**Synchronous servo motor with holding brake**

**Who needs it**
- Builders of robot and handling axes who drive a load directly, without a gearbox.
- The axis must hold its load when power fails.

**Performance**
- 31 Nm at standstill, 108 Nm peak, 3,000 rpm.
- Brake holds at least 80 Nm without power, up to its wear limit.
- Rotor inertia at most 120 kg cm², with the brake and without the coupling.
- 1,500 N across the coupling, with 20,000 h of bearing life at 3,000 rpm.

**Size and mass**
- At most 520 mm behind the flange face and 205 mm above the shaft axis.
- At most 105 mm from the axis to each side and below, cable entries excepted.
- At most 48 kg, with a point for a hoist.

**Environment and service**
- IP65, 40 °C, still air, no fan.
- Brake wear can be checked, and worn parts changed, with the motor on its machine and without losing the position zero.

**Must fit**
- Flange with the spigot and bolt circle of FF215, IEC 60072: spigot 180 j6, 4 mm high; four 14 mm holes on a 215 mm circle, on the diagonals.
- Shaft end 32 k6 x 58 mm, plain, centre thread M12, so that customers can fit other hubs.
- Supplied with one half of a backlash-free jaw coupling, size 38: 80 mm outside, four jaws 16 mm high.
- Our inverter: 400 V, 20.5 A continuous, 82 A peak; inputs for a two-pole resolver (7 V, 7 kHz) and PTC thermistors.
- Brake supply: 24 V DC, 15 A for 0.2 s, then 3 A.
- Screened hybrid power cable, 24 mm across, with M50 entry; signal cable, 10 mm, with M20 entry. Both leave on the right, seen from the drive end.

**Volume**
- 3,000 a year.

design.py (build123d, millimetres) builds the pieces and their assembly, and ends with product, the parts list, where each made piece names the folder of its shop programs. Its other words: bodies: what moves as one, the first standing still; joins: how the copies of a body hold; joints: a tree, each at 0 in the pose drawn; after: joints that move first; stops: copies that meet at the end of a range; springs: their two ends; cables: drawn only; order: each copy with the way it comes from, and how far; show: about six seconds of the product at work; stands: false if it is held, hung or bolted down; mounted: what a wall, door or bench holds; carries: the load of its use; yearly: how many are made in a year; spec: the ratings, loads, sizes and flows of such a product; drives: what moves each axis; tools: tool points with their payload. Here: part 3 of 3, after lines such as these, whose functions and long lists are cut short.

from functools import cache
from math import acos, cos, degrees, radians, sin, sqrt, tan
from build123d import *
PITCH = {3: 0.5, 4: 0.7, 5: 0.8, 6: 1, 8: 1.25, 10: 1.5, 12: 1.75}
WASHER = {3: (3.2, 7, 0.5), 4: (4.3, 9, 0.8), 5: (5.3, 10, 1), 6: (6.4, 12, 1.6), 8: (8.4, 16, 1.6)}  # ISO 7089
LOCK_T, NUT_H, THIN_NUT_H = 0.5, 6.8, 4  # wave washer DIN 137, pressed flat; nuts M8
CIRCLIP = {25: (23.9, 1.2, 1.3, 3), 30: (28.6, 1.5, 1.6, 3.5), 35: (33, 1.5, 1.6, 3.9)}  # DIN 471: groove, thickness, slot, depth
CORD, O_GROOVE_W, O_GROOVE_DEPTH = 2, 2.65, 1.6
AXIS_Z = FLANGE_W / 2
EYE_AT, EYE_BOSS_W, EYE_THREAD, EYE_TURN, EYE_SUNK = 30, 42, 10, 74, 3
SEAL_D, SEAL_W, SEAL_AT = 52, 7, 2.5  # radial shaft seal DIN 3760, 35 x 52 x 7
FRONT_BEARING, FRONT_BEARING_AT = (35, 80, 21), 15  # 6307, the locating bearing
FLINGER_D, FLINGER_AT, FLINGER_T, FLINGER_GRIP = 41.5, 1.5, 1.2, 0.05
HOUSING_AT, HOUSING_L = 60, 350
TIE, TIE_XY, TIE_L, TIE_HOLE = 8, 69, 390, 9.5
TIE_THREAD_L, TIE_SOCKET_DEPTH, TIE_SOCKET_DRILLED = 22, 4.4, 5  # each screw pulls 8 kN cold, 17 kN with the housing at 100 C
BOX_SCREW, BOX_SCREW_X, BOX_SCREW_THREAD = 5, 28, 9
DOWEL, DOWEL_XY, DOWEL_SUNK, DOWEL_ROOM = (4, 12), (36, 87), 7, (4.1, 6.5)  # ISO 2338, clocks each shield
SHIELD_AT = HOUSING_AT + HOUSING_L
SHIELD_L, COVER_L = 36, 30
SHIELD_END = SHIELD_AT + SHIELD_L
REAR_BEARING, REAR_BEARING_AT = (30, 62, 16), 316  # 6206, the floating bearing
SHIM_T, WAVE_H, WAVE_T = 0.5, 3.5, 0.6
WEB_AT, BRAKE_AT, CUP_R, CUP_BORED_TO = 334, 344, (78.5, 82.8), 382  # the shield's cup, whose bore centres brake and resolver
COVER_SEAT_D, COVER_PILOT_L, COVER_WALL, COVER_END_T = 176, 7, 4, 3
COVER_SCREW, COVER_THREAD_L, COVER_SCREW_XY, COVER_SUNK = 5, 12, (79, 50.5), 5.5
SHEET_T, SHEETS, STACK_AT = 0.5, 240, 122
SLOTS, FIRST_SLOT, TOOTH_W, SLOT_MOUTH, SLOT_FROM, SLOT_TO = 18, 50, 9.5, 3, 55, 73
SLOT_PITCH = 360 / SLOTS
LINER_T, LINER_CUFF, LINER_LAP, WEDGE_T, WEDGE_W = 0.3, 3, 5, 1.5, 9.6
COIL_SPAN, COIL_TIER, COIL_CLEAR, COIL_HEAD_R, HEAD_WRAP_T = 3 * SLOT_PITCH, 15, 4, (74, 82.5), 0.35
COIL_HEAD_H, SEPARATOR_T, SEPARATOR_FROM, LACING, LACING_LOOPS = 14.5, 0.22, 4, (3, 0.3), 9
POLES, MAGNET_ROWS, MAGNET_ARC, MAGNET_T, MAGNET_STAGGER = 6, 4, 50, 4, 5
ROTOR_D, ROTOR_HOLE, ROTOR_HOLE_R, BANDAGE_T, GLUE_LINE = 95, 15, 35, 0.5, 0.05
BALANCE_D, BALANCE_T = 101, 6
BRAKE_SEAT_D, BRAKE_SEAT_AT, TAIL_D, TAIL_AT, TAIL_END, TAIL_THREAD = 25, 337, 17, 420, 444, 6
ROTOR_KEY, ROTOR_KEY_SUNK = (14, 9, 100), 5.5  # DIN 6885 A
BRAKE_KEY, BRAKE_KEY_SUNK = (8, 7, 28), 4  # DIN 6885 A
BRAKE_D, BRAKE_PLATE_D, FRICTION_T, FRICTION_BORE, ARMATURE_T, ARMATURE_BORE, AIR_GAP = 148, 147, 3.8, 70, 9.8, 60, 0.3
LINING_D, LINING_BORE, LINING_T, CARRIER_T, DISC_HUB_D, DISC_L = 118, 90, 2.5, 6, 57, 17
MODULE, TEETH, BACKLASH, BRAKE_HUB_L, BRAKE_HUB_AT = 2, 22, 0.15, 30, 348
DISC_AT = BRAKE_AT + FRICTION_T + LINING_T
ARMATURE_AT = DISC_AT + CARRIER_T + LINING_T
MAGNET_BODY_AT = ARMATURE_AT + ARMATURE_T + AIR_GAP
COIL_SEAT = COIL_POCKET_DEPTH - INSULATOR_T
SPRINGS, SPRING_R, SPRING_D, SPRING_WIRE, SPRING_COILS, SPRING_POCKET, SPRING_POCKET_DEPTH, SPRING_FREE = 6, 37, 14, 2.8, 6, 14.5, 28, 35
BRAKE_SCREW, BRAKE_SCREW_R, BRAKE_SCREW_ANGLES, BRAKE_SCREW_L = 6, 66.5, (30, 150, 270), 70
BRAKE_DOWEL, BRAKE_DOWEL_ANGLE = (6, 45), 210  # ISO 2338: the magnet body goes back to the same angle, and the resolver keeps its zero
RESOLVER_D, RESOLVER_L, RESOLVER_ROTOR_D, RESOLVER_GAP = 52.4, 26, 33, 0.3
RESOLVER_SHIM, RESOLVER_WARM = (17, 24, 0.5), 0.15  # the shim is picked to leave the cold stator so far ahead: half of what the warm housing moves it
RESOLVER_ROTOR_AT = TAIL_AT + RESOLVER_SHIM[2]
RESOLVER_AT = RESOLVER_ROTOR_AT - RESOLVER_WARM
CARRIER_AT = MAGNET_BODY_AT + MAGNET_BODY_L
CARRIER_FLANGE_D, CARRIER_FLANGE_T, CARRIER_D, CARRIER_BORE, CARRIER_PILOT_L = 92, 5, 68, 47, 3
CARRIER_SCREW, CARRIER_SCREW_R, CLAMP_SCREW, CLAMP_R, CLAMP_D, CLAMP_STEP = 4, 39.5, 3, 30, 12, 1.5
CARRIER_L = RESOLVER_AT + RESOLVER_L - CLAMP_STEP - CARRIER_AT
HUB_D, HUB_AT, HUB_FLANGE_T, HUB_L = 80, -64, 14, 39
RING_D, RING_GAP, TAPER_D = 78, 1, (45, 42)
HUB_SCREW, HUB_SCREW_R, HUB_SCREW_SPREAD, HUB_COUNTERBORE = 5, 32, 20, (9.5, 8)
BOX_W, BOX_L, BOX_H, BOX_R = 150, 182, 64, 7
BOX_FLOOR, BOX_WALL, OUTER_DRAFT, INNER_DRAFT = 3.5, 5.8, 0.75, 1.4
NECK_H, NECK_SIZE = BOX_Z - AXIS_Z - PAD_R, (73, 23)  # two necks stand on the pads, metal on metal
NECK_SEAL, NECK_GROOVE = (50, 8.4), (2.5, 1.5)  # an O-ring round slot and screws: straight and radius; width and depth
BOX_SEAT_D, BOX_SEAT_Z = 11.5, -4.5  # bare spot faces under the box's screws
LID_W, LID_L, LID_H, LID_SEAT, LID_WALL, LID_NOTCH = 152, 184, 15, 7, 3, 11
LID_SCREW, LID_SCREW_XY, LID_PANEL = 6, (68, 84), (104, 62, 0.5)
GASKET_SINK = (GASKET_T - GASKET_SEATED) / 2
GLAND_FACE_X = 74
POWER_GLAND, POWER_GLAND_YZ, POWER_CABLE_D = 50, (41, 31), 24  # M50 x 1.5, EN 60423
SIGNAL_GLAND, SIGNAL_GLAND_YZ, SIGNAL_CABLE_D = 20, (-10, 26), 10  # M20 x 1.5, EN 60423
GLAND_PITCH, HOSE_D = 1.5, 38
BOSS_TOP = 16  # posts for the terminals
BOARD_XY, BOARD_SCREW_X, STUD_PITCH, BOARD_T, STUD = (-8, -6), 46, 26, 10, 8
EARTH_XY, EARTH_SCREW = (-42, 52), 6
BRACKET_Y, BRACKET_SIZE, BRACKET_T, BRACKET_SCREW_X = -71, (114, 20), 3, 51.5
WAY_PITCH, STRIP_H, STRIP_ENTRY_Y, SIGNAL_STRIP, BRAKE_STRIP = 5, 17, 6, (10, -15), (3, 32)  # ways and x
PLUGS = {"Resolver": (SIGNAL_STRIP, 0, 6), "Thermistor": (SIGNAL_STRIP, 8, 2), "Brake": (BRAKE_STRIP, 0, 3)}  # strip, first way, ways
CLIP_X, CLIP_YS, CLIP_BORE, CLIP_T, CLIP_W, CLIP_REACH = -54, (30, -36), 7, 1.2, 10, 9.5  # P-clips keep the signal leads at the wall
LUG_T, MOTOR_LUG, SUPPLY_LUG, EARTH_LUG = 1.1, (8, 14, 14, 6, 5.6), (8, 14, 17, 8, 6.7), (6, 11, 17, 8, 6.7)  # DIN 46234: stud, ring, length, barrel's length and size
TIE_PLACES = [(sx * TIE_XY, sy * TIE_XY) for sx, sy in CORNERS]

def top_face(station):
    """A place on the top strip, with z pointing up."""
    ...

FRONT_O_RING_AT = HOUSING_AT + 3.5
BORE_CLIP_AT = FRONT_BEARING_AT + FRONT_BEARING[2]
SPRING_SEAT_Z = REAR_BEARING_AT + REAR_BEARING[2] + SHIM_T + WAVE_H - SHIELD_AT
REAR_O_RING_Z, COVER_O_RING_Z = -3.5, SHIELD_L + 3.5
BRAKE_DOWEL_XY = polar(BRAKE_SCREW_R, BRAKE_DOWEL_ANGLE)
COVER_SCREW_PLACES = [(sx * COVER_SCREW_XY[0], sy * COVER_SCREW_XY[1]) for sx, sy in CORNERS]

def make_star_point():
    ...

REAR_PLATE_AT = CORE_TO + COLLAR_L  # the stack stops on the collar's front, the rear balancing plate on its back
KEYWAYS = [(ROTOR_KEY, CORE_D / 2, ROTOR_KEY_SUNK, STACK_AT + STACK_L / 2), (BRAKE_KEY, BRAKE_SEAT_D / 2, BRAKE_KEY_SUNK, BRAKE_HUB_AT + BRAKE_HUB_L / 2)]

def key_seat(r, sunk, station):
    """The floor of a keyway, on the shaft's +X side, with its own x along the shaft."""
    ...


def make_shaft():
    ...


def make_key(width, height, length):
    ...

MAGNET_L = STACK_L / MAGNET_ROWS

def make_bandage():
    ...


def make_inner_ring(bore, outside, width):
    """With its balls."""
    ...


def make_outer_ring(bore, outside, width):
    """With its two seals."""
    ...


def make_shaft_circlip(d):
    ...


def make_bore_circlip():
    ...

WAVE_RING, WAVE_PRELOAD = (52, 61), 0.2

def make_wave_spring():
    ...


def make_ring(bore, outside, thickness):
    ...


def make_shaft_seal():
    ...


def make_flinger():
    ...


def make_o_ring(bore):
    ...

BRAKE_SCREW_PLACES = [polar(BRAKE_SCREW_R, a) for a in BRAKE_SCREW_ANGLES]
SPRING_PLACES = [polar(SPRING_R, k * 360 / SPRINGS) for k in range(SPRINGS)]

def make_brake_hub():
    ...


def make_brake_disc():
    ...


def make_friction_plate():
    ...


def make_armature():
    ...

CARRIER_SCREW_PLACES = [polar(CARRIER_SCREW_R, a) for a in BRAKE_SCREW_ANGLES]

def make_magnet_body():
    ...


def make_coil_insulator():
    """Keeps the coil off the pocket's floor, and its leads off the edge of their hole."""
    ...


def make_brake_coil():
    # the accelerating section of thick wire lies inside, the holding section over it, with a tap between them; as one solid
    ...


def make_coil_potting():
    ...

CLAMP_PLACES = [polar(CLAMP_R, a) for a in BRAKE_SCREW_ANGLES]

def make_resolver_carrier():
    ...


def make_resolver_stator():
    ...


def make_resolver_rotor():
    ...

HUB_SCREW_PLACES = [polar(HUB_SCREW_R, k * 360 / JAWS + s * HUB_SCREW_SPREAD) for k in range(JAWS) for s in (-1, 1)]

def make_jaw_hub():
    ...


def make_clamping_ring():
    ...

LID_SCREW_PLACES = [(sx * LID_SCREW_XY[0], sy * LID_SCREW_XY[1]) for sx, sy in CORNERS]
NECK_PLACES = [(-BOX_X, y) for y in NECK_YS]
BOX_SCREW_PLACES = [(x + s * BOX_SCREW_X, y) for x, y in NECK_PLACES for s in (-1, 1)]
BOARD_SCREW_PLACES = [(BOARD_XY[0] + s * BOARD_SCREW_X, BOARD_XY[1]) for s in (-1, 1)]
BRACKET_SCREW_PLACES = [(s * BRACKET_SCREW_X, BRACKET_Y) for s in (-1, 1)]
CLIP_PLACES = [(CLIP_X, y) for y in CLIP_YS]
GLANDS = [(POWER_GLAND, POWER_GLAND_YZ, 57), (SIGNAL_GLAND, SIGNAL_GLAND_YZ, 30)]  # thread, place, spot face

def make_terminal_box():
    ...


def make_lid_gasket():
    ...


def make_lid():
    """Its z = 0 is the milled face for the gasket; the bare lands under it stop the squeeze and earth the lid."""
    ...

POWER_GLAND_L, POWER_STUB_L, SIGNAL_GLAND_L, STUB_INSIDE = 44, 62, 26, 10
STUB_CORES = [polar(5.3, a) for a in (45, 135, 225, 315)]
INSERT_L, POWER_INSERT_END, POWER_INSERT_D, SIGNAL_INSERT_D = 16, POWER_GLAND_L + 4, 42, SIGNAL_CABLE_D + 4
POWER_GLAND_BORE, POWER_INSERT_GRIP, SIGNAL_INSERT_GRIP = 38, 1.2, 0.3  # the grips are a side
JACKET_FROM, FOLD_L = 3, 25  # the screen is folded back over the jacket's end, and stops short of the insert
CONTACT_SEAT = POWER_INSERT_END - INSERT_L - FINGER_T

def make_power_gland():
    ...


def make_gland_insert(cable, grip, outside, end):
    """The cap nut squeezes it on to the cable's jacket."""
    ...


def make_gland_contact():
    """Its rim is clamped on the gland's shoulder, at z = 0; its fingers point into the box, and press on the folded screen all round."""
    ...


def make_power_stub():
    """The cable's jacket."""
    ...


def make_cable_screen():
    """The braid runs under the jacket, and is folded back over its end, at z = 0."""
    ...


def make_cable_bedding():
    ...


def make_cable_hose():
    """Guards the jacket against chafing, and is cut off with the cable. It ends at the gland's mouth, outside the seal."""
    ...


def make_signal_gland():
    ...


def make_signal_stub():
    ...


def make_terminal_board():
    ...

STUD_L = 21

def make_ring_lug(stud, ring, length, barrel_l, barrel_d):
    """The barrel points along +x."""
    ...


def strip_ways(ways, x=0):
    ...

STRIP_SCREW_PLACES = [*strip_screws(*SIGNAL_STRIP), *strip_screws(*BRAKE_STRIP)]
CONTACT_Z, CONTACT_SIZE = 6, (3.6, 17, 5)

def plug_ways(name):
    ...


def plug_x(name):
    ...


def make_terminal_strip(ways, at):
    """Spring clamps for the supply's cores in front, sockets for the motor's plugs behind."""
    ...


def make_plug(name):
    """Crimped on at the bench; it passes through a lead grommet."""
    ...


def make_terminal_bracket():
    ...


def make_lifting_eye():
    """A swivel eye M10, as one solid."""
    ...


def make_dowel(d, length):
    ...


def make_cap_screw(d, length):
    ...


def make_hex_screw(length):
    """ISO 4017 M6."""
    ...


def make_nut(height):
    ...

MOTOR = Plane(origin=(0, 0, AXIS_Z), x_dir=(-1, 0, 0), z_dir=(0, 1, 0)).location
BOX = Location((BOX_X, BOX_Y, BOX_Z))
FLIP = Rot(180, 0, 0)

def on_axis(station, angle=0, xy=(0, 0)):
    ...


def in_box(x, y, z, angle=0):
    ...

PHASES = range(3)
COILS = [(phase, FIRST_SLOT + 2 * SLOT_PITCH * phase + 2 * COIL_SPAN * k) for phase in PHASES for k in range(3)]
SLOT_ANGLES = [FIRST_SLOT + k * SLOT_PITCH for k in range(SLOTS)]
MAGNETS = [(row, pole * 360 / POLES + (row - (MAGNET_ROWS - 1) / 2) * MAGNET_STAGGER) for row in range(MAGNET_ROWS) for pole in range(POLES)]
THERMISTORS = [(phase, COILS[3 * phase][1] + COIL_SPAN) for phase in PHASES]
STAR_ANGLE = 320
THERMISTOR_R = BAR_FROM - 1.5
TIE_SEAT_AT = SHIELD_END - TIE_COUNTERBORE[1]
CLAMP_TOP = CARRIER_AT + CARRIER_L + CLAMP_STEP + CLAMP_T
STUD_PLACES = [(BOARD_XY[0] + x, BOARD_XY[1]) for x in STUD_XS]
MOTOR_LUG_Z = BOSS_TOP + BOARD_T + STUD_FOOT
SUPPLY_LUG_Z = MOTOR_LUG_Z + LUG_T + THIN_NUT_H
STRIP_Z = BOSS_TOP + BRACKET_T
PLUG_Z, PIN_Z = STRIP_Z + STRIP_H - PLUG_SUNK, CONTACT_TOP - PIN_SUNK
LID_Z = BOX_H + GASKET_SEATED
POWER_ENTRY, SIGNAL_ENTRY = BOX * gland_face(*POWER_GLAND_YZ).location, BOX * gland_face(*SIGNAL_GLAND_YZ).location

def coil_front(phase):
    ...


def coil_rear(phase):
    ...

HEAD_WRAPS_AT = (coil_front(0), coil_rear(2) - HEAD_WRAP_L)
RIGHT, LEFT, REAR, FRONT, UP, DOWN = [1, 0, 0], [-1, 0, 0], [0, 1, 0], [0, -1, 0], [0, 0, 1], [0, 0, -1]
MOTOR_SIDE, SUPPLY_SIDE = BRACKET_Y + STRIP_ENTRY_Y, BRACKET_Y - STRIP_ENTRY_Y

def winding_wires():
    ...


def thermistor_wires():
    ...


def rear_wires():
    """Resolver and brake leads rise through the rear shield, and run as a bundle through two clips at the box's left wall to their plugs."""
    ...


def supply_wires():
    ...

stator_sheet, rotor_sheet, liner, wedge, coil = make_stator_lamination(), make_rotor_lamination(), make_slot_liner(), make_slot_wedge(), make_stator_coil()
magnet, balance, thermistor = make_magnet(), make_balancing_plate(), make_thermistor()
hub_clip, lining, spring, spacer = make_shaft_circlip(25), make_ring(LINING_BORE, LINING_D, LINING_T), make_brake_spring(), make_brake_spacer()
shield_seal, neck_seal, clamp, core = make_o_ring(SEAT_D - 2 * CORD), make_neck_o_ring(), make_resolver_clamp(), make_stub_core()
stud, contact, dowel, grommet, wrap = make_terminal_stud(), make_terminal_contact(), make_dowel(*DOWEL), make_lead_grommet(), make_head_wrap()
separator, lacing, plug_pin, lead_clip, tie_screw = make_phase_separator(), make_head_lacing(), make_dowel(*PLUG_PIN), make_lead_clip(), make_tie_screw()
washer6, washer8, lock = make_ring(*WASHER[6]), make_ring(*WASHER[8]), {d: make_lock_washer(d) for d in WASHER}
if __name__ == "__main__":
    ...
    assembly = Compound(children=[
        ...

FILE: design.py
        MOTOR * top_face(EYE_AT) * Location((0, 0, -EYE_SUNK), EYE_TURN) * make_lifting_eye(),  # Lifting eye-1
        *[on_axis(TIE_SEAT_AT, 0, p) * washer8 for p in TIE_PLACES],  # Tie washer
        *[on_axis(TIE_SEAT_AT + WASHER[TIE][2], 0, p) * tie_screw for p in TIE_PLACES],  # Tie screw
        *[on_axis(z, 0, DOWEL_XY) * dowel for z in (HOUSING_AT + DOWEL_SUNK - DOWEL[1], SHIELD_AT - DOWEL_SUNK)],  # Dowel
        *[on_axis(SHIELD_END + COVER_L - COVER_SUNK, 0, p) * make_cap_screw(COVER_SCREW, 35) for p in COVER_SCREW_PLACES],  # Cover screw
        *[on_axis(z) * shield_seal for z in (FRONT_O_RING_AT, SHIELD_AT + REAR_O_RING_Z)],  # Shield O-ring
        on_axis(SHIELD_AT + COVER_O_RING_Z) * make_o_ring(COVER_SEAT_D - 2 * CORD),  # Cover O-ring-1
        *[on_axis(STACK_AT + k * SHEET_T) * stator_sheet for k in range(SHEETS)],  # Stator lamination
        *[on_axis(STACK_AT - LINER_CUFF, a) * liner for a in SLOT_ANGLES],  # Slot liner
        *[on_axis(STACK_AT - LINER_CUFF, a, (SLOT_FROM, 0)) * wedge for a in SLOT_ANGLES],  # Slot wedge
        *[on_axis(coil_front(phase), a) * coil for phase, a in COILS],  # Stator coil
        *[on_axis(coil_rear(phase) - 13, a, (THERMISTOR_R, 0)) * thermistor for phase, a in THERMISTORS],  # Thermistor
        *[on_axis(z, a) * separator for phase, a in COILS for z in (coil_front(phase), coil_rear(phase) - COIL_HEAD_H)],  # Phase separator
        *[on_axis(z) * wrap for z in HEAD_WRAPS_AT],  # Head wrap
        *[on_axis(z) * lacing for z in HEAD_WRAPS_AT],  # Head lacing
        on_axis(coil_rear(0), STAR_ANGLE, (78, 0)) * make_star_point(),  # Star point-1
        on_axis(0) * make_shaft(),  # Shaft-1
        MOTOR * key_seat(*KEYWAYS[0][1:]).location * make_key(*ROTOR_KEY),  # Rotor key-1
        *[on_axis(STACK_AT + k * SHEET_T) * rotor_sheet for k in range(SHEETS)],  # Rotor lamination
        *[on_axis(z) * balance for z in (STACK_AT - BALANCE_T, REAR_PLATE_AT)],  # Balancing plate
        *[on_axis(STACK_AT + row * MAGNET_L + GLUE_LINE, a) * magnet for row, a in MAGNETS],  # Magnet
        on_axis(STACK_AT) * make_bandage(),  # Bandage-1
        on_axis(FRONT_BEARING_AT) * make_outer_ring(*FRONT_BEARING),  # Front bearing outer ring-1
        on_axis(FRONT_BEARING_AT) * make_inner_ring(*FRONT_BEARING),  # Front bearing inner ring-1
        on_axis(BORE_CLIP_AT, 270) * make_bore_circlip(),  # Bore circlip-1
        on_axis(FRONT_BEARING_AT - CIRCLIP[35][1]) * make_shaft_circlip(35),  # Front circlip-1
        on_axis(SEAL_AT) * make_shaft_seal(),  # Shaft seal-1
        on_axis(FLINGER_AT) * make_flinger(),  # Flinger-1
        on_axis(REAR_BEARING_AT) * make_outer_ring(*REAR_BEARING),  # Rear bearing outer ring-1
        on_axis(REAR_BEARING_AT) * make_inner_ring(*REAR_BEARING),  # Rear bearing inner ring-1
        on_axis(REAR_BEARING_AT + REAR_BEARING[2]) * make_shaft_circlip(30),  # Rear circlip-1
        on_axis(REAR_BEARING_AT + REAR_BEARING[2]) * make_ring(50, 61.8, SHIM_T),  # Shim-1

        on_axis(SHIELD_AT + SPRING_SEAT_Z - WAVE_H - WAVE_PRELOAD / 2) * make_wave_spring(),  # Wave spring-1
        on_axis(BRAKE_AT) * make_friction_plate(),  # Friction plate-1
        *[on_axis(z, 180) * hub_clip for z in (BRAKE_HUB_AT - CIRCLIP[25][1], BRAKE_HUB_AT + BRAKE_HUB_L)],  # Hub circlip
        MOTOR * key_seat(*KEYWAYS[1][1:]).location * make_key(*BRAKE_KEY),  # Brake key-1
        on_axis(BRAKE_HUB_AT) * make_brake_hub(),  # Brake hub-1
        on_axis(DISC_AT) * make_brake_disc(),  # Brake disc-1
        *[on_axis(z) * lining for z in (DISC_AT - LINING_T, DISC_AT + CARRIER_T)],  # Brake lining
        on_axis(ARMATURE_AT) * make_armature(),  # Armature-1
        on_axis(MAGNET_BODY_AT) * make_magnet_body(),  # Magnet body-1
        on_axis(MAGNET_BODY_AT + COIL_SEAT) * make_coil_insulator(),  # Coil insulator-1
        on_axis(MAGNET_BODY_AT) * make_brake_coil(),  # Brake coil-1
        on_axis(MAGNET_BODY_AT) * make_coil_potting(),  # Coil potting-1
        *[on_axis(MAGNET_BODY_AT - AIR_GAP, 0, p) * spring for p in SPRING_PLACES],  # Brake spring
        *[on_axis(BRAKE_AT + FRICTION_T, 0, p) * spacer for p in BRAKE_SCREW_PLACES],  # Brake spacer
        on_axis(WEB_AT, 0, BRAKE_DOWEL_XY) * make_dowel(*BRAKE_DOWEL),  # Brake dowel-1
        *[on_axis(CARRIER_AT, 0, p) * lock[BRAKE_SCREW] for p in BRAKE_SCREW_PLACES],  # Brake lock washer
        *[on_axis(CARRIER_AT + LOCK_T, 0, p) * make_cap_screw(BRAKE_SCREW, BRAKE_SCREW_L) for p in BRAKE_SCREW_PLACES],  # Brake screw
        on_axis(CARRIER_AT) * make_resolver_carrier(),  # Resolver carrier-1
        *[on_axis(CARRIER_AT + CARRIER_FLANGE_T, 0, p) * lock[CARRIER_SCREW] for p in CARRIER_SCREW_PLACES],  # Carrier lock washer
        *[on_axis(CARRIER_AT + CARRIER_FLANGE_T + LOCK_T, 0, p) * make_cap_screw(CARRIER_SCREW, 12) for p in CARRIER_SCREW_PLACES],  # Carrier screw
        on_axis(RESOLVER_AT) * make_resolver_stator(),  # Resolver stator-1
        on_axis(TAIL_AT) * make_ring(*RESOLVER_SHIM),  # Resolver shim-1
        on_axis(RESOLVER_ROTOR_AT) * make_resolver_rotor(),  # Resolver rotor-1
        on_axis(RESOLVER_ROTOR_AT + RESOLVER_L) * make_ring(6.6, 22, 2),  # Resolver washer-1
        on_axis(RESOLVER_ROTOR_AT + RESOLVER_L + 2) * lock[TAIL_THREAD],  # Resolver lock washer-1
        on_axis(RESOLVER_ROTOR_AT + RESOLVER_L + 2 + LOCK_T) * make_cap_screw(TAIL_THREAD, 16),  # Resolver screw-1
        *[on_axis(CARRIER_AT + CARRIER_L, 0, p) * clamp for p in CLAMP_PLACES],  # Resolver clamp
        *[on_axis(CLAMP_TOP, 0, p) * lock[CLAMP_SCREW] for p in CLAMP_PLACES],  # Clamp lock washer
        *[on_axis(CLAMP_TOP + LOCK_T, 0, p) * make_cap_screw(CLAMP_SCREW, 10) for p in CLAMP_PLACES],  # Clamp screw
        on_axis(HUB_AT) * make_jaw_hub(),  # Jaw hub-1
        on_axis(HUB_AT + HUB_FLANGE_T + RING_GAP) * make_clamping_ring(),  # Clamping ring-1
        *[on_axis(HUB_AT + HUB_COUNTERBORE[1], 0, p) * FLIP * make_cap_screw(HUB_SCREW, 25) for p in HUB_SCREW_PLACES],  # Hub screw
        *[in_box(*p, NECK_GROOVE[1] / 2 - NECK_H) * neck_seal for p in NECK_PLACES],  # Neck O-ring
        BOX * make_terminal_box(),  # Terminal box-1
        *[in_box(*p, BOX_FLOOR) * grommet for p in NECK_PLACES],  # Lead grommet
        *[in_box(*p, BOX_SEAT_Z) * lock[BOX_SCREW] for p in BOX_SCREW_PLACES],  # Box lock washer
        *[in_box(*p, BOX_SEAT_Z + LOCK_T) * make_cap_screw(BOX_SCREW, 14) for p in BOX_SCREW_PLACES],  # Box screw
        in_box(0, 0, BOX_H - GASKET_SINK) * make_lid_gasket(),  # Lid gasket-1
        in_box(0, 0, LID_Z) * make_lid(),  # Lid-1
        *[in_box(*p, LID_Z + LID_SEAT) * washer6 for p in LID_SCREW_PLACES],  # Lid washer
        *[in_box(*p, LID_Z + LID_SEAT + WASHER[LID_SCREW][2]) * make_hex_screw(20) for p in LID_SCREW_PLACES],  # Lid screw
        POWER_ENTRY * make_power_gland(),  # Power gland-1
        POWER_ENTRY * make_gland_insert(POWER_CABLE_D, POWER_INSERT_GRIP, POWER_INSERT_D, POWER_INSERT_END),  # Power gland insert-1
        POWER_ENTRY * Pos(0, 0, CONTACT_SEAT) * make_gland_contact(),  # Power gland contact-1
        POWER_ENTRY * Pos(0, 0, POWER_INSERT_END) * make_cable_hose(),  # Cable hose-1
        POWER_ENTRY * Pos(0, 0, JACKET_FROM) * make_power_stub(),  # Power cable-1
        POWER_ENTRY * Pos(0, 0, JACKET_FROM) * make_cable_screen(),  # Power cable screen-1
        POWER_ENTRY * Pos(0, 0, -STUB_INSIDE) * make_cable_bedding(),  # Power cable bedding-1
        *[POWER_ENTRY * Pos(*p, -STUB_INSIDE) * core for p in STUB_CORES],  # Power cable core
        SIGNAL_ENTRY * make_signal_gland(),  # Signal gland-1
        SIGNAL_ENTRY * make_gland_insert(SIGNAL_CABLE_D, SIGNAL_INSERT_GRIP, SIGNAL_INSERT_D, SIGNAL_GLAND_L),  # Signal gland insert-1
        SIGNAL_ENTRY * make_signal_stub(),  # Signal cable-1
        in_box(*BOARD_XY, BOSS_TOP) * make_terminal_board(),  # Terminal board-1
        *[in_box(*p, BOSS_TOP + 6) * make_cap_screw(5, 14) for p in BOARD_SCREW_PLACES],  # Board screw
        *[in_box(*p, MOTOR_LUG_Z) * stud for p in STUD_PLACES],  # Terminal stud
        *[in_box(*p, MOTOR_LUG_Z, 270) * make_ring_lug(*MOTOR_LUG) for p in STUD_PLACES],  # Motor lug
        *[in_box(*p, SUPPLY_LUG_Z, 90) * make_ring_lug(*SUPPLY_LUG) for p in STUD_PLACES],  # Supply lug
        *[in_box(*p, MOTOR_LUG_Z + LUG_T) * make_nut(THIN_NUT_H) for p in STUD_PLACES],  # Lower terminal nut
        *[in_box(*p, SUPPLY_LUG_Z + LUG_T) * washer8 for p in STUD_PLACES],  # Terminal washer
        *[in_box(*p, SUPPLY_LUG_Z + LUG_T + WASHER[STUD][2]) * lock[STUD] for p in STUD_PLACES],  # Terminal lock washer
        *[in_box(*p, SUPPLY_LUG_Z + LUG_T + WASHER[STUD][2] + LOCK_T) * make_nut(NUT_H) for p in STUD_PLACES],  # Upper terminal nut
        in_box(*EARTH_XY, BOSS_TOP) * make_ring_lug(*EARTH_LUG),  # Earth lug-1
        in_box(*EARTH_XY, BOSS_TOP + LUG_T) * washer6,  # Earth washer-1
        in_box(*EARTH_XY, BOSS_TOP + LUG_T + WASHER[EARTH_SCREW][2]) * lock[EARTH_SCREW],  # Earth lock washer-1
        in_box(*EARTH_XY, BOSS_TOP + LUG_T + WASHER[EARTH_SCREW][2] + LOCK_T) * make_hex_screw(10),  # Earth screw-1
        in_box(0, BRACKET_Y, BOSS_TOP) * make_terminal_bracket(),  # Terminal bracket-1
        *[in_box(*p, STRIP_Z) * make_cap_screw(4, 10) for p in BRACKET_SCREW_PLACES],  # Bracket screw
        in_box(SIGNAL_STRIP[1], BRACKET_Y, STRIP_Z) * make_terminal_strip(*SIGNAL_STRIP),  # Signal terminal strip-1
        in_box(BRAKE_STRIP[1], BRACKET_Y, STRIP_Z) * make_terminal_strip(*BRAKE_STRIP),  # Brake terminal strip-1
        *[in_box(x, BRACKET_Y, STRIP_Z + CONTACT_Z) * contact for x in strip_ways(*SIGNAL_STRIP)],  # Signal terminal
        *[in_box(x, BRACKET_Y, STRIP_Z + CONTACT_Z) * contact for x in strip_ways(*BRAKE_STRIP)],  # Brake terminal
        *[in_box(x, BRACKET_Y, STRIP_Z + 4) * make_cap_screw(3, 8) for x, _ in STRIP_SCREW_PLACES],  # Strip screw
        in_box(plug_x("Resolver"), MOTOR_SIDE, PLUG_Z) * make_plug("Resolver"),  # Resolver plug-1
        *[in_box(x, MOTOR_SIDE, PIN_Z) * plug_pin for x in plug_ways("Resolver")],  # Resolver plug pin
        in_box(plug_x("Thermistor"), MOTOR_SIDE, PLUG_Z) * make_plug("Thermistor"),  # Thermistor plug-1
        *[in_box(x, MOTOR_SIDE, PIN_Z) * plug_pin for x in plug_ways("Thermistor")],  # Thermistor plug pin
        in_box(plug_x("Brake"), MOTOR_SIDE, PLUG_Z) * make_plug("Brake"),  # Brake plug-1
        *[in_box(x, MOTOR_SIDE, PIN_Z) * plug_pin for x in plug_ways("Brake")],  # Brake plug pin
        *[in_box(*p, BOSS_TOP) * lead_clip for p in CLIP_PLACES],  # Lead clip
        *[in_box(*p, BOSS_TOP + 2 * CLIP_T) * make_cap_screw(4, 10) for p in CLIP_PLACES],  # Clip screw
    ])


def copies(name, count):
    return [f"{name}-{k + 1}" for k in range(count)]


def made(name, material, finish, **more):
    return {name: {"folder": name.lower().replace(" ", "_"), "material": material, "finish": finish, **more}}


def bought(what, material, finish, **more):
    return {"bought": what, "material": material, "finish": finish, **more}


def thread(male, d, start, end, pitch=None):
    return {"male": male, "d": d, "pitch": pitch or PITCH[d], "from": list(start), "to": list(end)}


def put(names, way=None, travel=30):
    return {"put": [names] if isinstance(names, str) else names, **({"from": way, "travel": travel} if way else {})}


def in_place(names, how):
    return {"put": [names] if isinstance(names, str) else names, "in_place": how}


BLACK = "#1e1e24 paint"
STATOR_SHEETS, ROTOR_SHEETS = copies("Stator lamination", SHEETS), copies("Rotor lamination", SHEETS)
MAGNET_COPIES, LINERS, WEDGES = copies("Magnet", len(MAGNETS)), copies("Slot liner", SLOTS), copies("Slot wedge", SLOTS)
FRONT_RINGS, REAR_RINGS = ([f"{end} bearing {ring} ring-1" for ring in ("outer", "inner")] for end in ("Front", "Rear"))
STRIPS = [[f"{name} terminal strip-1", *copies(f"{name} terminal", ways)] for name, (ways, _) in (("Signal", SIGNAL_STRIP), ("Brake", BRAKE_STRIP))]
PLUG_PARTS = [[f"{name} plug-1", *copies(f"{name} plug pin", ways)] for name, (_, _, ways) in PLUGS.items()]
SEPARATORS = copies("Phase separator", 2 * len(COILS))
RESOLVER, BOARD = "brushless resolver size 21, 2 poles, 7 V 7 kHz, ratio 0.5", "motor terminal board, 3 studs M8, 690 V 100 A"
POWER_GLAND_NAME = "EMC cable gland M50x1.5, IP68, with reducing insert for cables of 20 to 28 and contact spring of free bore 20"
POWER_CABLE = "screened hybrid motor cable 4 x 10 + 3 x 1 mm2, 600/1000 V, cut stub"
SIGNAL_GLAND_NAME = "cable gland M20x1.5, polyamide, IP68"
AXIS = {"at": [0, 0, AXIS_Z], "axis": REAR}

product = {
    "name": "Synchronous servo motor with brake, frame 112",
    "yearly": 3000,
    "pieces": {
        **made("Flange shield", "aluminium A356", BLACK),
        **made("Stator housing", "aluminium 6063-T6", BLACK, inside="aluminium"),
        **made("Rear shield", "aluminium A356", BLACK),
        **made("Rear cover", "aluminium A380", BLACK),
        **made("Rating plate", "aluminium 5052-H32", "aluminium"),
        **made("Tie screw", "alloy steel 42CrMo4", "blackened steel", threads=[thread(True, TIE, (0, 0, -TIE_L), (0, 0, TIE_THREAD_L - TIE_L))]),
        **made("Stator lamination", "electrical steel M400-50A", "steel"),
        **made("Slot wedge", "GPO-3 laminate", "brown plastic"),  # polyester-glass, class 155
        **made("Shaft", "steel C45", "steel"),
        **made("Rotor lamination", "electrical steel M400-50A", "steel"),
        **made("Balancing plate", "steel C45", "steel"),
        **made("Friction plate", "steel C45", "steel"),
        **made("Brake hub", "steel C45", "blackened steel"),
        **made("Brake disc", "aluminium 6061-T6", "aluminium"),
        **made("Armature", "mild steel S235", "zinc steel"),  # its friction face is masked, and stays bare ground steel
        **made("Magnet body", "mild steel S235", "zinc steel"),
        **made("Coil insulator", "aramid paper", "#e8dcb4 plastic"),
        **made("Brake spring", "spring steel", "blackened steel"),
        **made("Brake spacer", "free-cutting steel 11SMnPb30", "blackened steel"),
        **made("Resolver carrier", "aluminium 6061-T6", "aluminium"),
        **made("Jaw hub", "aluminium 7075-T6", "aluminium"),
        **made("Clamping ring", "alloy steel 42CrMo4", "steel"),
        **made("Terminal box", "aluminium A380", BLACK,  # painted outside; necks, rim, screw seats, earth post and the power gland's thread and seat are masked
               threads=[thread(False, d, (GLAND_FACE_X, *place), (GLAND_FACE_X - 5, *place), GLAND_PITCH) for d, place, _ in GLANDS]),
        **made("Lid", "aluminium A380", BLACK),
        **made("Lid gasket", "rubber NBR", "black rubber"),
        **made("Lead grommet", "silicone", "#b04a30 rubber"),
        **made("Terminal bracket", "galvanised steel DX51D", "zinc steel"),
        "Stator coil": bought("enamelled copper winding wire 1.06, class 200: 24 turns of 4 wires, wound in", "copper", "copper", grams=390),
        "Slot liner": bought("aramid paper slot liner 0.3, class 155", "aramid paper", "#e8dcb4 plastic", grams=1.6),
        "Phase separator": bought("aramid-polyester insulating tape 0.22, class 155, wound round a coil's head", "aramid paper", "#e8dcb4 plastic", grams=0.7, flexible=True),
        "Head wrap": bought("aramid-polyester insulating strip 0.35 x 46, class 155", "aramid paper", "#e8dcb4 plastic", grams=9, flexible=True),
        "Head lacing": bought("braided polyester lacing tape 3 x 0.3, class 155", "polyester", "white plastic", grams=2, flexible=True),
        "Thermistor": bought("PTC thermistor DIN 44082, 150 C, 2.5 V", "ceramic", "white plastic", grams=0.2),
        "Star point": bought("closed-end crimp connector 16 mm2, insulated", "copper", "yellow plastic", grams=4),
        "Magnet": bought("arc magnet NdFeB N38UH, R51.5 x R47.5 x 29.9, 50 deg, nickel plated", "neodymium", "nickel", grams=37),
        "Bandage": bought("resin-impregnated glass banding tape, wound on and cured", "glass fibre", "#c9b87a plastic", grams=34),
        "Rotor key": bought("parallel key DIN 6885 A 14x9x100", "steel", "steel"),
        "Brake key": bought("parallel key DIN 6885 A 8x7x28", "steel", "steel"),
        "Front bearing outer ring": bought("ball bearing 6307-2RS C3, 35x80x21", "bearing steel", "steel", grams=350),
        "Front bearing inner ring": bought("ball bearing 6307-2RS C3, 35x80x21", "bearing steel", "steel", grams=110),
        "Rear bearing outer ring": bought("ball bearing 6206-2RS C3, 30x62x16", "bearing steel", "steel", grams=145),
        "Rear bearing inner ring": bought("ball bearing 6206-2RS C3, 30x62x16", "bearing steel", "steel", grams=55),
        "Bore circlip": bought("circlip DIN 472 80x2.5", "spring steel", "blackened steel", flexible=True),
        "Front circlip": bought("circlip DIN 471 35x1.5", "spring steel", "blackened steel", flexible=True),
        "Rear circlip": bought("circlip DIN 471 30x1.5", "spring steel", "blackened steel", flexible=True),
        "Hub circlip": bought("circlip DIN 471 25x1.2", "spring steel", "blackened steel", flexible=True),
        "Shim": bought("shim ring DIN 988 50x62x0.5", "steel", "steel"),
        "Wave spring": bought("wave spring washer for bearings 61x52x0.6, free height 4.8, 180 N at 3.5", "spring steel", "blackened steel", flexible=True),
        "Shaft seal": bought("radial shaft seal DIN 3760 AS 35x52x7, FKM", "rubber FKM", "black rubber"),
        "Flinger": bought("shaft flinger ring 35x41.5x1.2", "stainless steel", "steel"),
        "Shield O-ring": {"bought": "ORING 168x2", "material": "rubber FKM"},
        "Cover O-ring": {"bought": "ORING 172x2", "material": "rubber FKM"},
        "Neck O-ring": bought("O-ring, FKM, cord 2, size 46, laid in an oval groove", "rubber FKM", "black rubber"),
        "Dowel": {"bought": "ISO2338 4x12"},
        "Brake dowel": {"bought": "ISO2338 6x45"},
        "Brake lining": bought("organic friction lining ring 118x90x2.5, friction value 0.3 to 0.4", "bakelite", "#5a4a3a plastic", grams=22),
        "Brake coil": bought("enamelled copper winding wire, wound as brake coil 24 V DC 50 W with tap: 190 turns of 0.8 to accelerate, 340 more of 0.56 to hold", "copper", "copper", grams=530),
        "Coil potting": bought("epoxy potting resin, class 155", "epoxy resin", "#8a2a1e plastic", grams=34),
        "Resolver stator": bought(RESOLVER, "steel", "steel", grams=200),
        "Resolver rotor": bought(RESOLVER, "steel", "steel", grams=90),
        "Resolver shim": bought("shim ring DIN 988 17x24x0.5", "steel", "steel"),
        "Resolver clamp": bought("synchro clamp M3, 12 mm", "stainless steel", "steel"),
        "Resolver washer": bought("washer ISO 7094 M6", "steel", "zinc steel"),
        "Lifting eye": bought("swivel eye bolt M10, foot 30, thread 17, rated at least 100 kg for pull from any side", "steel", BLACK, threads=[thread(True, EYE_THREAD, (0, 0, 0), (0, 0, -17))]),
        "Power gland": bought(POWER_GLAND_NAME, "brass", "nickel", grams=260, threads=[thread(True, POWER_GLAND, (0, 0, 0), (0, 0, -8), GLAND_PITCH)]),
        "Power gland insert": bought(POWER_GLAND_NAME, "rubber NBR", "#a8502a rubber"),
        "Power gland contact": bought(POWER_GLAND_NAME, "stainless spring steel 301", "steel", flexible=True),
        "Power cable": bought(POWER_CABLE, "rubber", "#c8601e rubber"),
        "Power cable screen": bought(POWER_CABLE, "copper", "tin", flexible=True),
        "Power cable bedding": bought(POWER_CABLE, "rubber", "#c8601e rubber"),
        "Cable hose": bought("rubber hose 24 x 38, cut to 14", "rubber NBR", "black rubber"),
        "Power cable core": bought(POWER_CABLE, "copper", "copper", grams=7),
        "Signal gland insert": bought(SIGNAL_GLAND_NAME, "rubber NBR", "black rubber"),
        "Signal gland": bought(SIGNAL_GLAND_NAME, "PA6", "#d8d4c8 plastic", threads=[thread(True, SIGNAL_GLAND, (0, 0, 0), (0, 0, -8), GLAND_PITCH)]),
        "Signal cable": bought("screened resolver cable 5 x 2 x 0.25 mm2, cut stub", "rubber", "#b8b8b0 rubber"),
        "Terminal board": bought(BOARD, "bakelite", "#d8d0b8 plastic"),
        "Terminal stud": bought(BOARD, "brass", "brass", threads=[thread(True, STUD, (0, 0, 0), (0, 0, STUD_L))]),
        "Motor lug": bought("ring cable lug DIN 46234 8-6", "copper", "tin"),
        "Supply lug": bought("ring cable lug DIN 46234 8-10", "copper", "tin"),
        "Earth lug": bought("ring cable lug DIN 46234 6-10", "copper", "tin"),
        "Signal terminal strip": bought("pluggable spring terminal strip, 10 ways, 2.5 mm2, 500 V 24 A", "PA6", "grey plastic"),
        "Signal terminal": bought("pluggable spring terminal strip, 10 ways, 2.5 mm2, 500 V 24 A", "copper", "tin"),
        "Brake terminal strip": bought("pluggable spring terminal strip, 3 ways, 2.5 mm2, 500 V 24 A", "PA6", "orange plastic"),
        "Brake terminal": bought("pluggable spring terminal strip, 3 ways, 2.5 mm2, 500 V 24 A", "copper", "tin"),
        **{f"{name} {part}": bought(f"keyed crimp plug, {ways} ways, pitch 5, 250 V 12 A", material, finish)
           for name, (_, _, ways) in PLUGS.items() for part, material, finish in (("plug", "PA6", "green plastic"), ("plug pin", "brass", "tin"))},
        "Lead clip": bought("P-clip 7 mm for M4, polyamide", "PA6", "white plastic"),
        "Tie washer": {"bought": "ISO7089 M8"},
        "Cover screw": {"bought": "ISO4762 M5x35"},
        "Brake screw": {"bought": "ISO4762 M6x70"},
        "Carrier screw": {"bought": "ISO4762 M4x12"},
        "Resolver screw": {"bought": "ISO4762 M6x16"},
        "Clamp screw": {"bought": "ISO4762 M3x10"},
        "Hub screw": {"bought": "ISO4762 M5x25", "finish": "blackened steel"},
        "Box screw": {"bought": "ISO4762 M5x14", "finish": "zinc steel"},
        "Lid screw": {"bought": "ISO4017 M6x20", "finish": "zinc steel"},
        "Lid washer": {"bought": "ISO7089 M6"},
        "Board screw": {"bought": "ISO4762 M5x14"},
        "Lower terminal nut": {"bought": "ISO4035 M8", "finish": "brass"},
        "Upper terminal nut": {"bought": "ISO4032 M8", "finish": "brass"},
        "Terminal washer": {"bought": "ISO7089 M8", "finish": "brass"},
        **{f"{name} lock washer": {"bought": f"DIN137 M{d}"} for name, d in (("Brake", BRAKE_SCREW), ("Carrier", CARRIER_SCREW), ("Resolver", TAIL_THREAD),
                                                                             ("Clamp", CLAMP_SCREW), ("Box", BOX_SCREW), ("Terminal", STUD), ("Earth", EARTH_SCREW))},
        "Earth screw": {"bought": "ISO4017 M6x10"},
        "Earth washer": {"bought": "ISO7089 M6"},
        "Bracket screw": {"bought": "ISO4762 M4x10"},
        "Clip screw": {"bought": "ISO4762 M4x10"},
        "Strip screw": {"bought": "ISO4762 M3x8"},
    },
    "bodies": {
        "stator": ["Flange shield-1", "Stator housing-1"],
        "rotor": ["Shaft-1", "Rotor key-1", *ROTOR_SHEETS, *copies("Balancing plate", 2), *MAGNET_COPIES, "Bandage-1", FRONT_RINGS[1], REAR_RINGS[1], "Front circlip-1", "Rear circlip-1",
                  *copies("Hub circlip", 2), "Brake key-1", "Brake hub-1", "Flinger-1", "Resolver shim-1", "Resolver rotor-1", "Resolver washer-1", "Resolver lock washer-1", "Resolver screw-1", "Jaw hub-1", "Clamping ring-1", *copies("Hub screw", 8)],
        "disc": ["Brake disc-1", *copies("Brake lining", 2)],
        "armature": ["Armature-1"],
    },
    "joins": [
        *[[sheet, "Stator housing-1", "press"] for sheet in STATOR_SHEETS],
        *[[a, b, "glue"] for stack in (STATOR_SHEETS, ROTOR_SHEETS) for a, b in zip(stack, stack[1:])],  # bonding varnish
        *[[sheet, "Shaft-1", "press"] for sheet in ROTOR_SHEETS],
        *[[name, "Stator housing-1", "press"] for name in copies("Dowel", 2)],
        ["Brake dowel-1", "Rear shield-1", "press"],
        *[[name, "Magnet body-1", "press"] for name in copies("Brake spacer", 3)],
        *[[name, STATOR_SHEETS[0], "glue"] for name in LINERS],
        *[[wedge, liner, "glue"] for wedge, liner in zip(WEDGES, LINERS)],
        *[[name, f"Stator coil-{k // 2 + 1}", "glue"] for k, name in enumerate(SEPARATORS)],
        *[[f"Head wrap-{k + 1}", SEPARATORS[k], "glue"] for k in range(2)],
        *[[f"Head lacing-{k + 1}", f"Head wrap-{k + 1}", "glue"] for k in range(2)],
        *[[f"Stator coil-{k + 1}", LINERS[round((a + side - FIRST_SLOT) / SLOT_PITCH) % SLOTS], "glue"] for k, (_, a) in enumerate(COILS) for side in (0, COIL_SPAN)],
        *[[f"Thermistor-{phase + 1}", f"Stator coil-{3 * phase + 1}", "glue"] for phase in PHASES],
        ["Star point-1", "Stator coil-3", "glue"],
        *[[plate, "Shaft-1", "press"] for plate in copies("Balancing plate", 2)],
        *[[name, ROTOR_SHEETS[int((row + 0.5) * SHEETS / MAGNET_ROWS)], "glue"] for name, (row, _) in zip(MAGNET_COPIES, MAGNETS)],
        ["Bandage-1", "Magnet-1", "glue"],
        *[[name, "Shaft-1", "press"] for name in (FRONT_RINGS[1], REAR_RINGS[1], "Flinger-1")],
        # the hub slides on with its screws slack, and its slit neck grips when they draw the ring up its taper
        ["Jaw hub-1", "Shaft-1", "clamp"], ["Clamping ring-1", "Jaw hub-1", "press"],
        *[[name, "Shaft-1", "snap"] for name in ("Front circlip-1", "Rear circlip-1", *copies("Hub circlip", 2))],
        ["Bore circlip-1", "Flange shield-1", "snap"],
        ["Shaft seal-1", "Flange shield-1", "press"],
        *[[name, "Brake disc-1", "glue"] for name in copies("Brake lining", 2)],
        ["Coil potting-1", "Magnet body-1", "glue"],
        ["Brake coil-1", "Coil potting-1", "glue"],
        ["Coil insulator-1", "Brake coil-1", "glue"],  # coil varnish, with the leads through its hole
        ["Lid gasket-1", "Lid-1", "glue"],  # nitrile contact adhesive, 120 C, on the lid's side only; the lands stay bare
        ["Rating plate-1", "Rear shield-1", "glue"],
        ["Lead grommet-1", "Stator housing-1", "press"], ["Lead grommet-2", "Rear shield-1", "press"],
        *[[plug[0], strip[0], "press"] for plug, strip in zip(PLUG_PARTS, (STRIPS[0], *STRIPS))],
        ["Cable hose-1", "Power cable-1", "press"], ["Power cable-1", "Power gland insert-1", "clamp"],
        ["Signal cable-1", "Signal gland insert-1", "clamp"],
    ],
    "joints": [
        {"name": "brake", "type": "slide", "on": "stator", "moves": "armature", **AXIS, "range": [0, AIR_GAP]},
        {"name": "shaft", "type": "hinge", "on": "stator", "moves": "rotor", **AXIS, "after": {"brake": AIR_GAP}},
        {"name": "disc float", "type": "slide", "on": "rotor", "moves": "disc", **AXIS, "range": [0, AIR_GAP], "after": {"brake": AIR_GAP}},
    ],
    "stops": [
        {"joint": "brake", "at": 0, "between": ["Armature-1", "Brake lining-2"]},
        {"joint": "brake", "at": AIR_GAP, "between": ["Armature-1", "Magnet body-1"]},
        {"joint": "disc float", "at": 0, "between": ["Brake lining-1", "Friction plate-1"]},
    ],
    "springs": [{"copy": f"Brake spring-{k + 1}", "from": ["stator", list(on_axis(MAGNET_BODY_AT + SPRING_POCKET_DEPTH, 0, p).position)],
                 "to": ["armature", list(on_axis(MAGNET_BODY_AT - AIR_GAP, 0, p).position)]} for k, p in enumerate(SPRING_PLACES)],
    "drives": [
        {"joint": "shaft", "by": [STATOR_SHEETS[0], ROTOR_SHEETS[0]], "rated": 31, "peak": 108, "speed": 3000 * 6, "brake": True},
    ],
    "tools": [{"on": "Jaw hub-1", "at": [0, HUB_AT, AXIS_Z], "payload_kg": 0}],  # a bare axis: its load is the torque and the overhung force below
    # Rails, all from the inverter's cabinet, which also holds the fuses, the stop circuit and the brake's control unit:
    #   U, V, W: 400 V, 20.5 A at standstill, 82 A peak; power cable 10 mm2, studs M8, leads 4 mm2, three coils in series a phase, star point.
    #   PE: power cable to the earth screw in the box. The box's two milled necks are screwed down on the milled pads of housing and rear shield,
    #       bare metal on bare metal, inside their O-rings; the lid's lands bear on the bare rim, and shields and cover on their turned faces.
    #   Screen: the power cable's braid, folded back under the gland's contact spring; then the gland's body, its bare thread and seat, the box, the earth screw.
    #   Brake: 24 V DC; 12 A for 0.15 s through the coil's accelerating section, then 2.2 A through both sections in series;
    #       three cores 1 mm2 of the power cable, brake strip, brake plug. No current: the springs brake.
    #   Resolver: 7 V, 7 kHz, 70 mA; signal cable, terminals 1-2 reference, 3-4 cosine, 5-6 sine, resolver plug, to the inverter's resolver input.
    #   Thermistors: 2.5 V, 1 mA; three in series, thermistor plug, terminals 9-10, signal cable, to the inverter's trip input.
    "cables": [*winding_wires(), *thermistor_wires(), *rear_wires(), *supply_wires()],
    "order": [
        {"group": "wound stator", "steps": [
            put(STATOR_SHEETS[0]), *[put(sheet, REAR, 5) for sheet in STATOR_SHEETS[1:]],
            put(LINERS, REAR, 135),
            *[step for phase in PHASES for step in (in_place(copies("Stator coil", 9)[3 * phase:3 * phase + 3], "wound"), in_place(SEPARATORS[6 * phase:6 * phase + 6], "wound"))],
            put(WEDGES, FRONT, 180), put(copies("Thermistor", 3), REAR, 50), put("Star point-1", REAR, 40), in_place(copies("Head wrap", 2), "wound"),
            in_place(copies("Head lacing", 2), "tied")]},  # then it is surge tested, dipped in resin and cured, which also sets its links
        {"group": "rotor stack", "steps": [put(ROTOR_SHEETS[0]), *[put(sheet, REAR, 5) for sheet in ROTOR_SHEETS[1:]]]},
        {"group": "rotor", "steps": [
            put("Shaft-1"), put("Rotor key-1", LEFT, 15), put("@rotor stack", FRONT, 305),
            put("Balancing plate-1", FRONT, 190), put("Balancing plate-2", REAR, 205),
            *[put(name, [-cos(radians(a)), 0, sin(radians(a))], 15) for name, (_, a) in zip(MAGNET_COPIES, MAGNETS)],
            in_place("Bandage-1", "wound"),
            put(REAR_RINGS, REAR, 135), put("Rear circlip-1", REAR, 120), put("Hub circlip-1", REAR, 105), put("Brake key-1", LEFT, 15)]},
        {"group": "front end", "steps": [put("Flange shield-1"), put(FRONT_RINGS, REAR, 60), put("Bore circlip-1", REAR, 40), put("Shield O-ring-1", REAR, 15)]},
        # the rotor stands in the press on its tail's shoulder, and a sleeve pushes on the bearing's inner ring and then on the flinger: no force passes through balls
        {"group": "drive end", "steps": [
            put("@rotor"), put("@front end", FRONT, 135), put("Front circlip-1", FRONT, 80), put("Shaft seal-1", FRONT, 75), put("Flinger-1", FRONT, 70)]},

        {"group": "rear end", "steps": [put("Rear shield-1"), put("Wave spring-1", FRONT, 35), put("Shim-1", FRONT, 30), put("Shield O-ring-2", FRONT, 105),
                                        put("Brake dowel-1", FRONT, 50), put("Cover O-ring-1", REAR, 15)]},
        {"group": "lined disc", "steps": [put("Brake disc-1"), put("Brake lining-1", FRONT, 10), put("Brake lining-2", REAR, 20)]},
        {"group": "insulated coil", "steps": [put("Brake coil-1"), put("Coil insulator-1", REAR, 10)]},
        {"group": "brake magnet", "steps": [
            put("Magnet body-1"), put("@insulated coil", FRONT, 35), in_place("Coil potting-1", "poured"), put(copies("Brake spring", SPRINGS), FRONT, 35),
            put("Armature-1", FRONT, 15), put(copies("Brake spacer", 3), FRONT, 30)]},
        put("Stator housing-1"), put("@wound stator", FRONT, 250), put("Dowel-1", FRONT, 15), put("Dowel-2", REAR, 15),
        put("@drive end", FRONT, 395), put("@rear end", REAR, 145),
        put(copies("Tie washer", 4), REAR, 25), put(copies("Tie screw", 4), REAR, 410),
        put("Friction plate-1", REAR, 110), put("Brake hub-1", REAR, 105), put("Hub circlip-2", REAR, 85), put("@lined disc", REAR, 105),
        put("@brake magnet", REAR, 105), put(copies("Brake lock washer", 3), REAR, 55), put(copies("Brake screw", 3), REAR, 120),
        put("Resolver carrier-1", REAR, 50), put(copies("Carrier lock washer", 3), REAR, 50), put(copies("Carrier screw", 3), REAR, 55),
        put("Resolver shim-1", REAR, 35), put(["Resolver stator-1", "Resolver rotor-1"], REAR, 35),
        put("Resolver washer-1", REAR, 10), put("Resolver lock washer-1", REAR, 10), put("Resolver screw-1", REAR, 25),
        put(copies("Resolver clamp", 3), REAR, 10), put(copies("Clamp lock washer", 3), REAR, 10), put(copies("Clamp screw", 3), REAR, 15),
        {"group": "box", "steps": [put("Terminal box-1"), put(copies("Neck O-ring", 2), DOWN, 10)]},
        put("@box", UP, 30), put(copies("Box lock washer", 4), UP, 75), put(copies("Box screw", 4), UP, 90), put(copies("Lead grommet", 2), UP, 90),
        put(["Terminal board-1", *copies("Terminal stud", 3)], UP, 55), put(copies("Board screw", 2), UP, 65),
        {"group": "signal terminals", "steps": [put("Terminal bracket-1"), *[put(strip, UP, 15) for strip in STRIPS], put(copies("Strip screw", 4), UP, 25)]},
        put("@signal terminals", UP, 60), put(copies("Bracket screw", 2), UP, 60),
        # the plugs are passed up through the grommets while the rear is still open
        *[put(plug, UP, 45) for plug in PLUG_PARTS], put(copies("Lead clip", 2), UP, 55), put(copies("Clip screw", 2), UP, 60),
        put("Rear cover-1", REAR, 35), put(copies("Cover screw", 4), REAR, 45),
        put(copies("Motor lug", 3), UP, 40), put(copies("Lower terminal nut", 3), UP, 40),
        put(["Power gland-1", "Power gland insert-1", "Power gland contact-1"], RIGHT, 20), put(["Signal gland-1", "Signal gland insert-1"], RIGHT, 20),
        # the cable is stripped and its screen folded back; it goes in up to the hose with the cap nut slack, and the nut is then tightened
        {"group": "cable end", "steps": [put(["Power cable-1", "Power cable screen-1", "Power cable bedding-1", *copies("Power cable core", 4)]), put("Cable hose-1", RIGHT, 45)]},
        put("@cable end", RIGHT, 65), put("Signal cable-1", RIGHT, 45),
        put(copies("Supply lug", 3), UP, 35), put(copies("Terminal washer", 3), UP, 35), put(copies("Terminal lock washer", 3), UP, 35), put(copies("Upper terminal nut", 3), UP, 35),
        put("Earth lug-1", UP, 55), put("Earth washer-1", UP, 55), put("Earth lock washer-1", UP, 55), put("Earth screw-1", UP, 60),
        {"group": "lid", "steps": [put("Lid-1"), put("Lid gasket-1", DOWN, 10)]},  # the lid lies on its back, and its lands set the gasket
        put("@lid", UP, 20), put(copies("Lid washer", 4), UP, 15), put(copies("Lid screw", 4), UP, 30),
        put("Rating plate-1", RIGHT, 10), put("Lifting eye-1", UP, 25),
        {"group": "coupling", "steps": [put("Jaw hub-1"), put("Clamping ring-1", REAR, 30)]},  # the ring lies slack on its taper
        put("@coupling", FRONT, 45), put(copies("Hub screw", 8), FRONT, 50),
    ],
    "show": [
        {"move": {"brake": AIR_GAP}, "seconds": 0.4},
        {"move": {"shaft": 720}, "seconds": 2.2},
        {"move": {"shaft": 630}, "seconds": 0.7},
        {"move": {"shaft": 540}, "seconds": 0.7},
        {"move": {"shaft": 0}, "seconds": 1.6},
        {"move": {"brake": 0}, "seconds": 0.4},
    ],
    "stands": False,
    "mounted": ["Flange shield-1"],
    "carries": [{"on": ["Jaw hub-1"], "newtons": 1500}],  # overhung load on the shaft end, an estimate
    "spec": {
        "grams": 37600 + 1750 + 1000,  # motor with brake; estimates for the terminal box with glands and for the coupling hub
        "volts": 400, "ip": 65,
        "mates": [["Flange shield-1", "PCD 215"]],
        "loads": [{"joint": "shaft", "newton_metres": 108}, {"on": "Lifting eye-1", "newtons": 430, "way": UP}],
    },
}
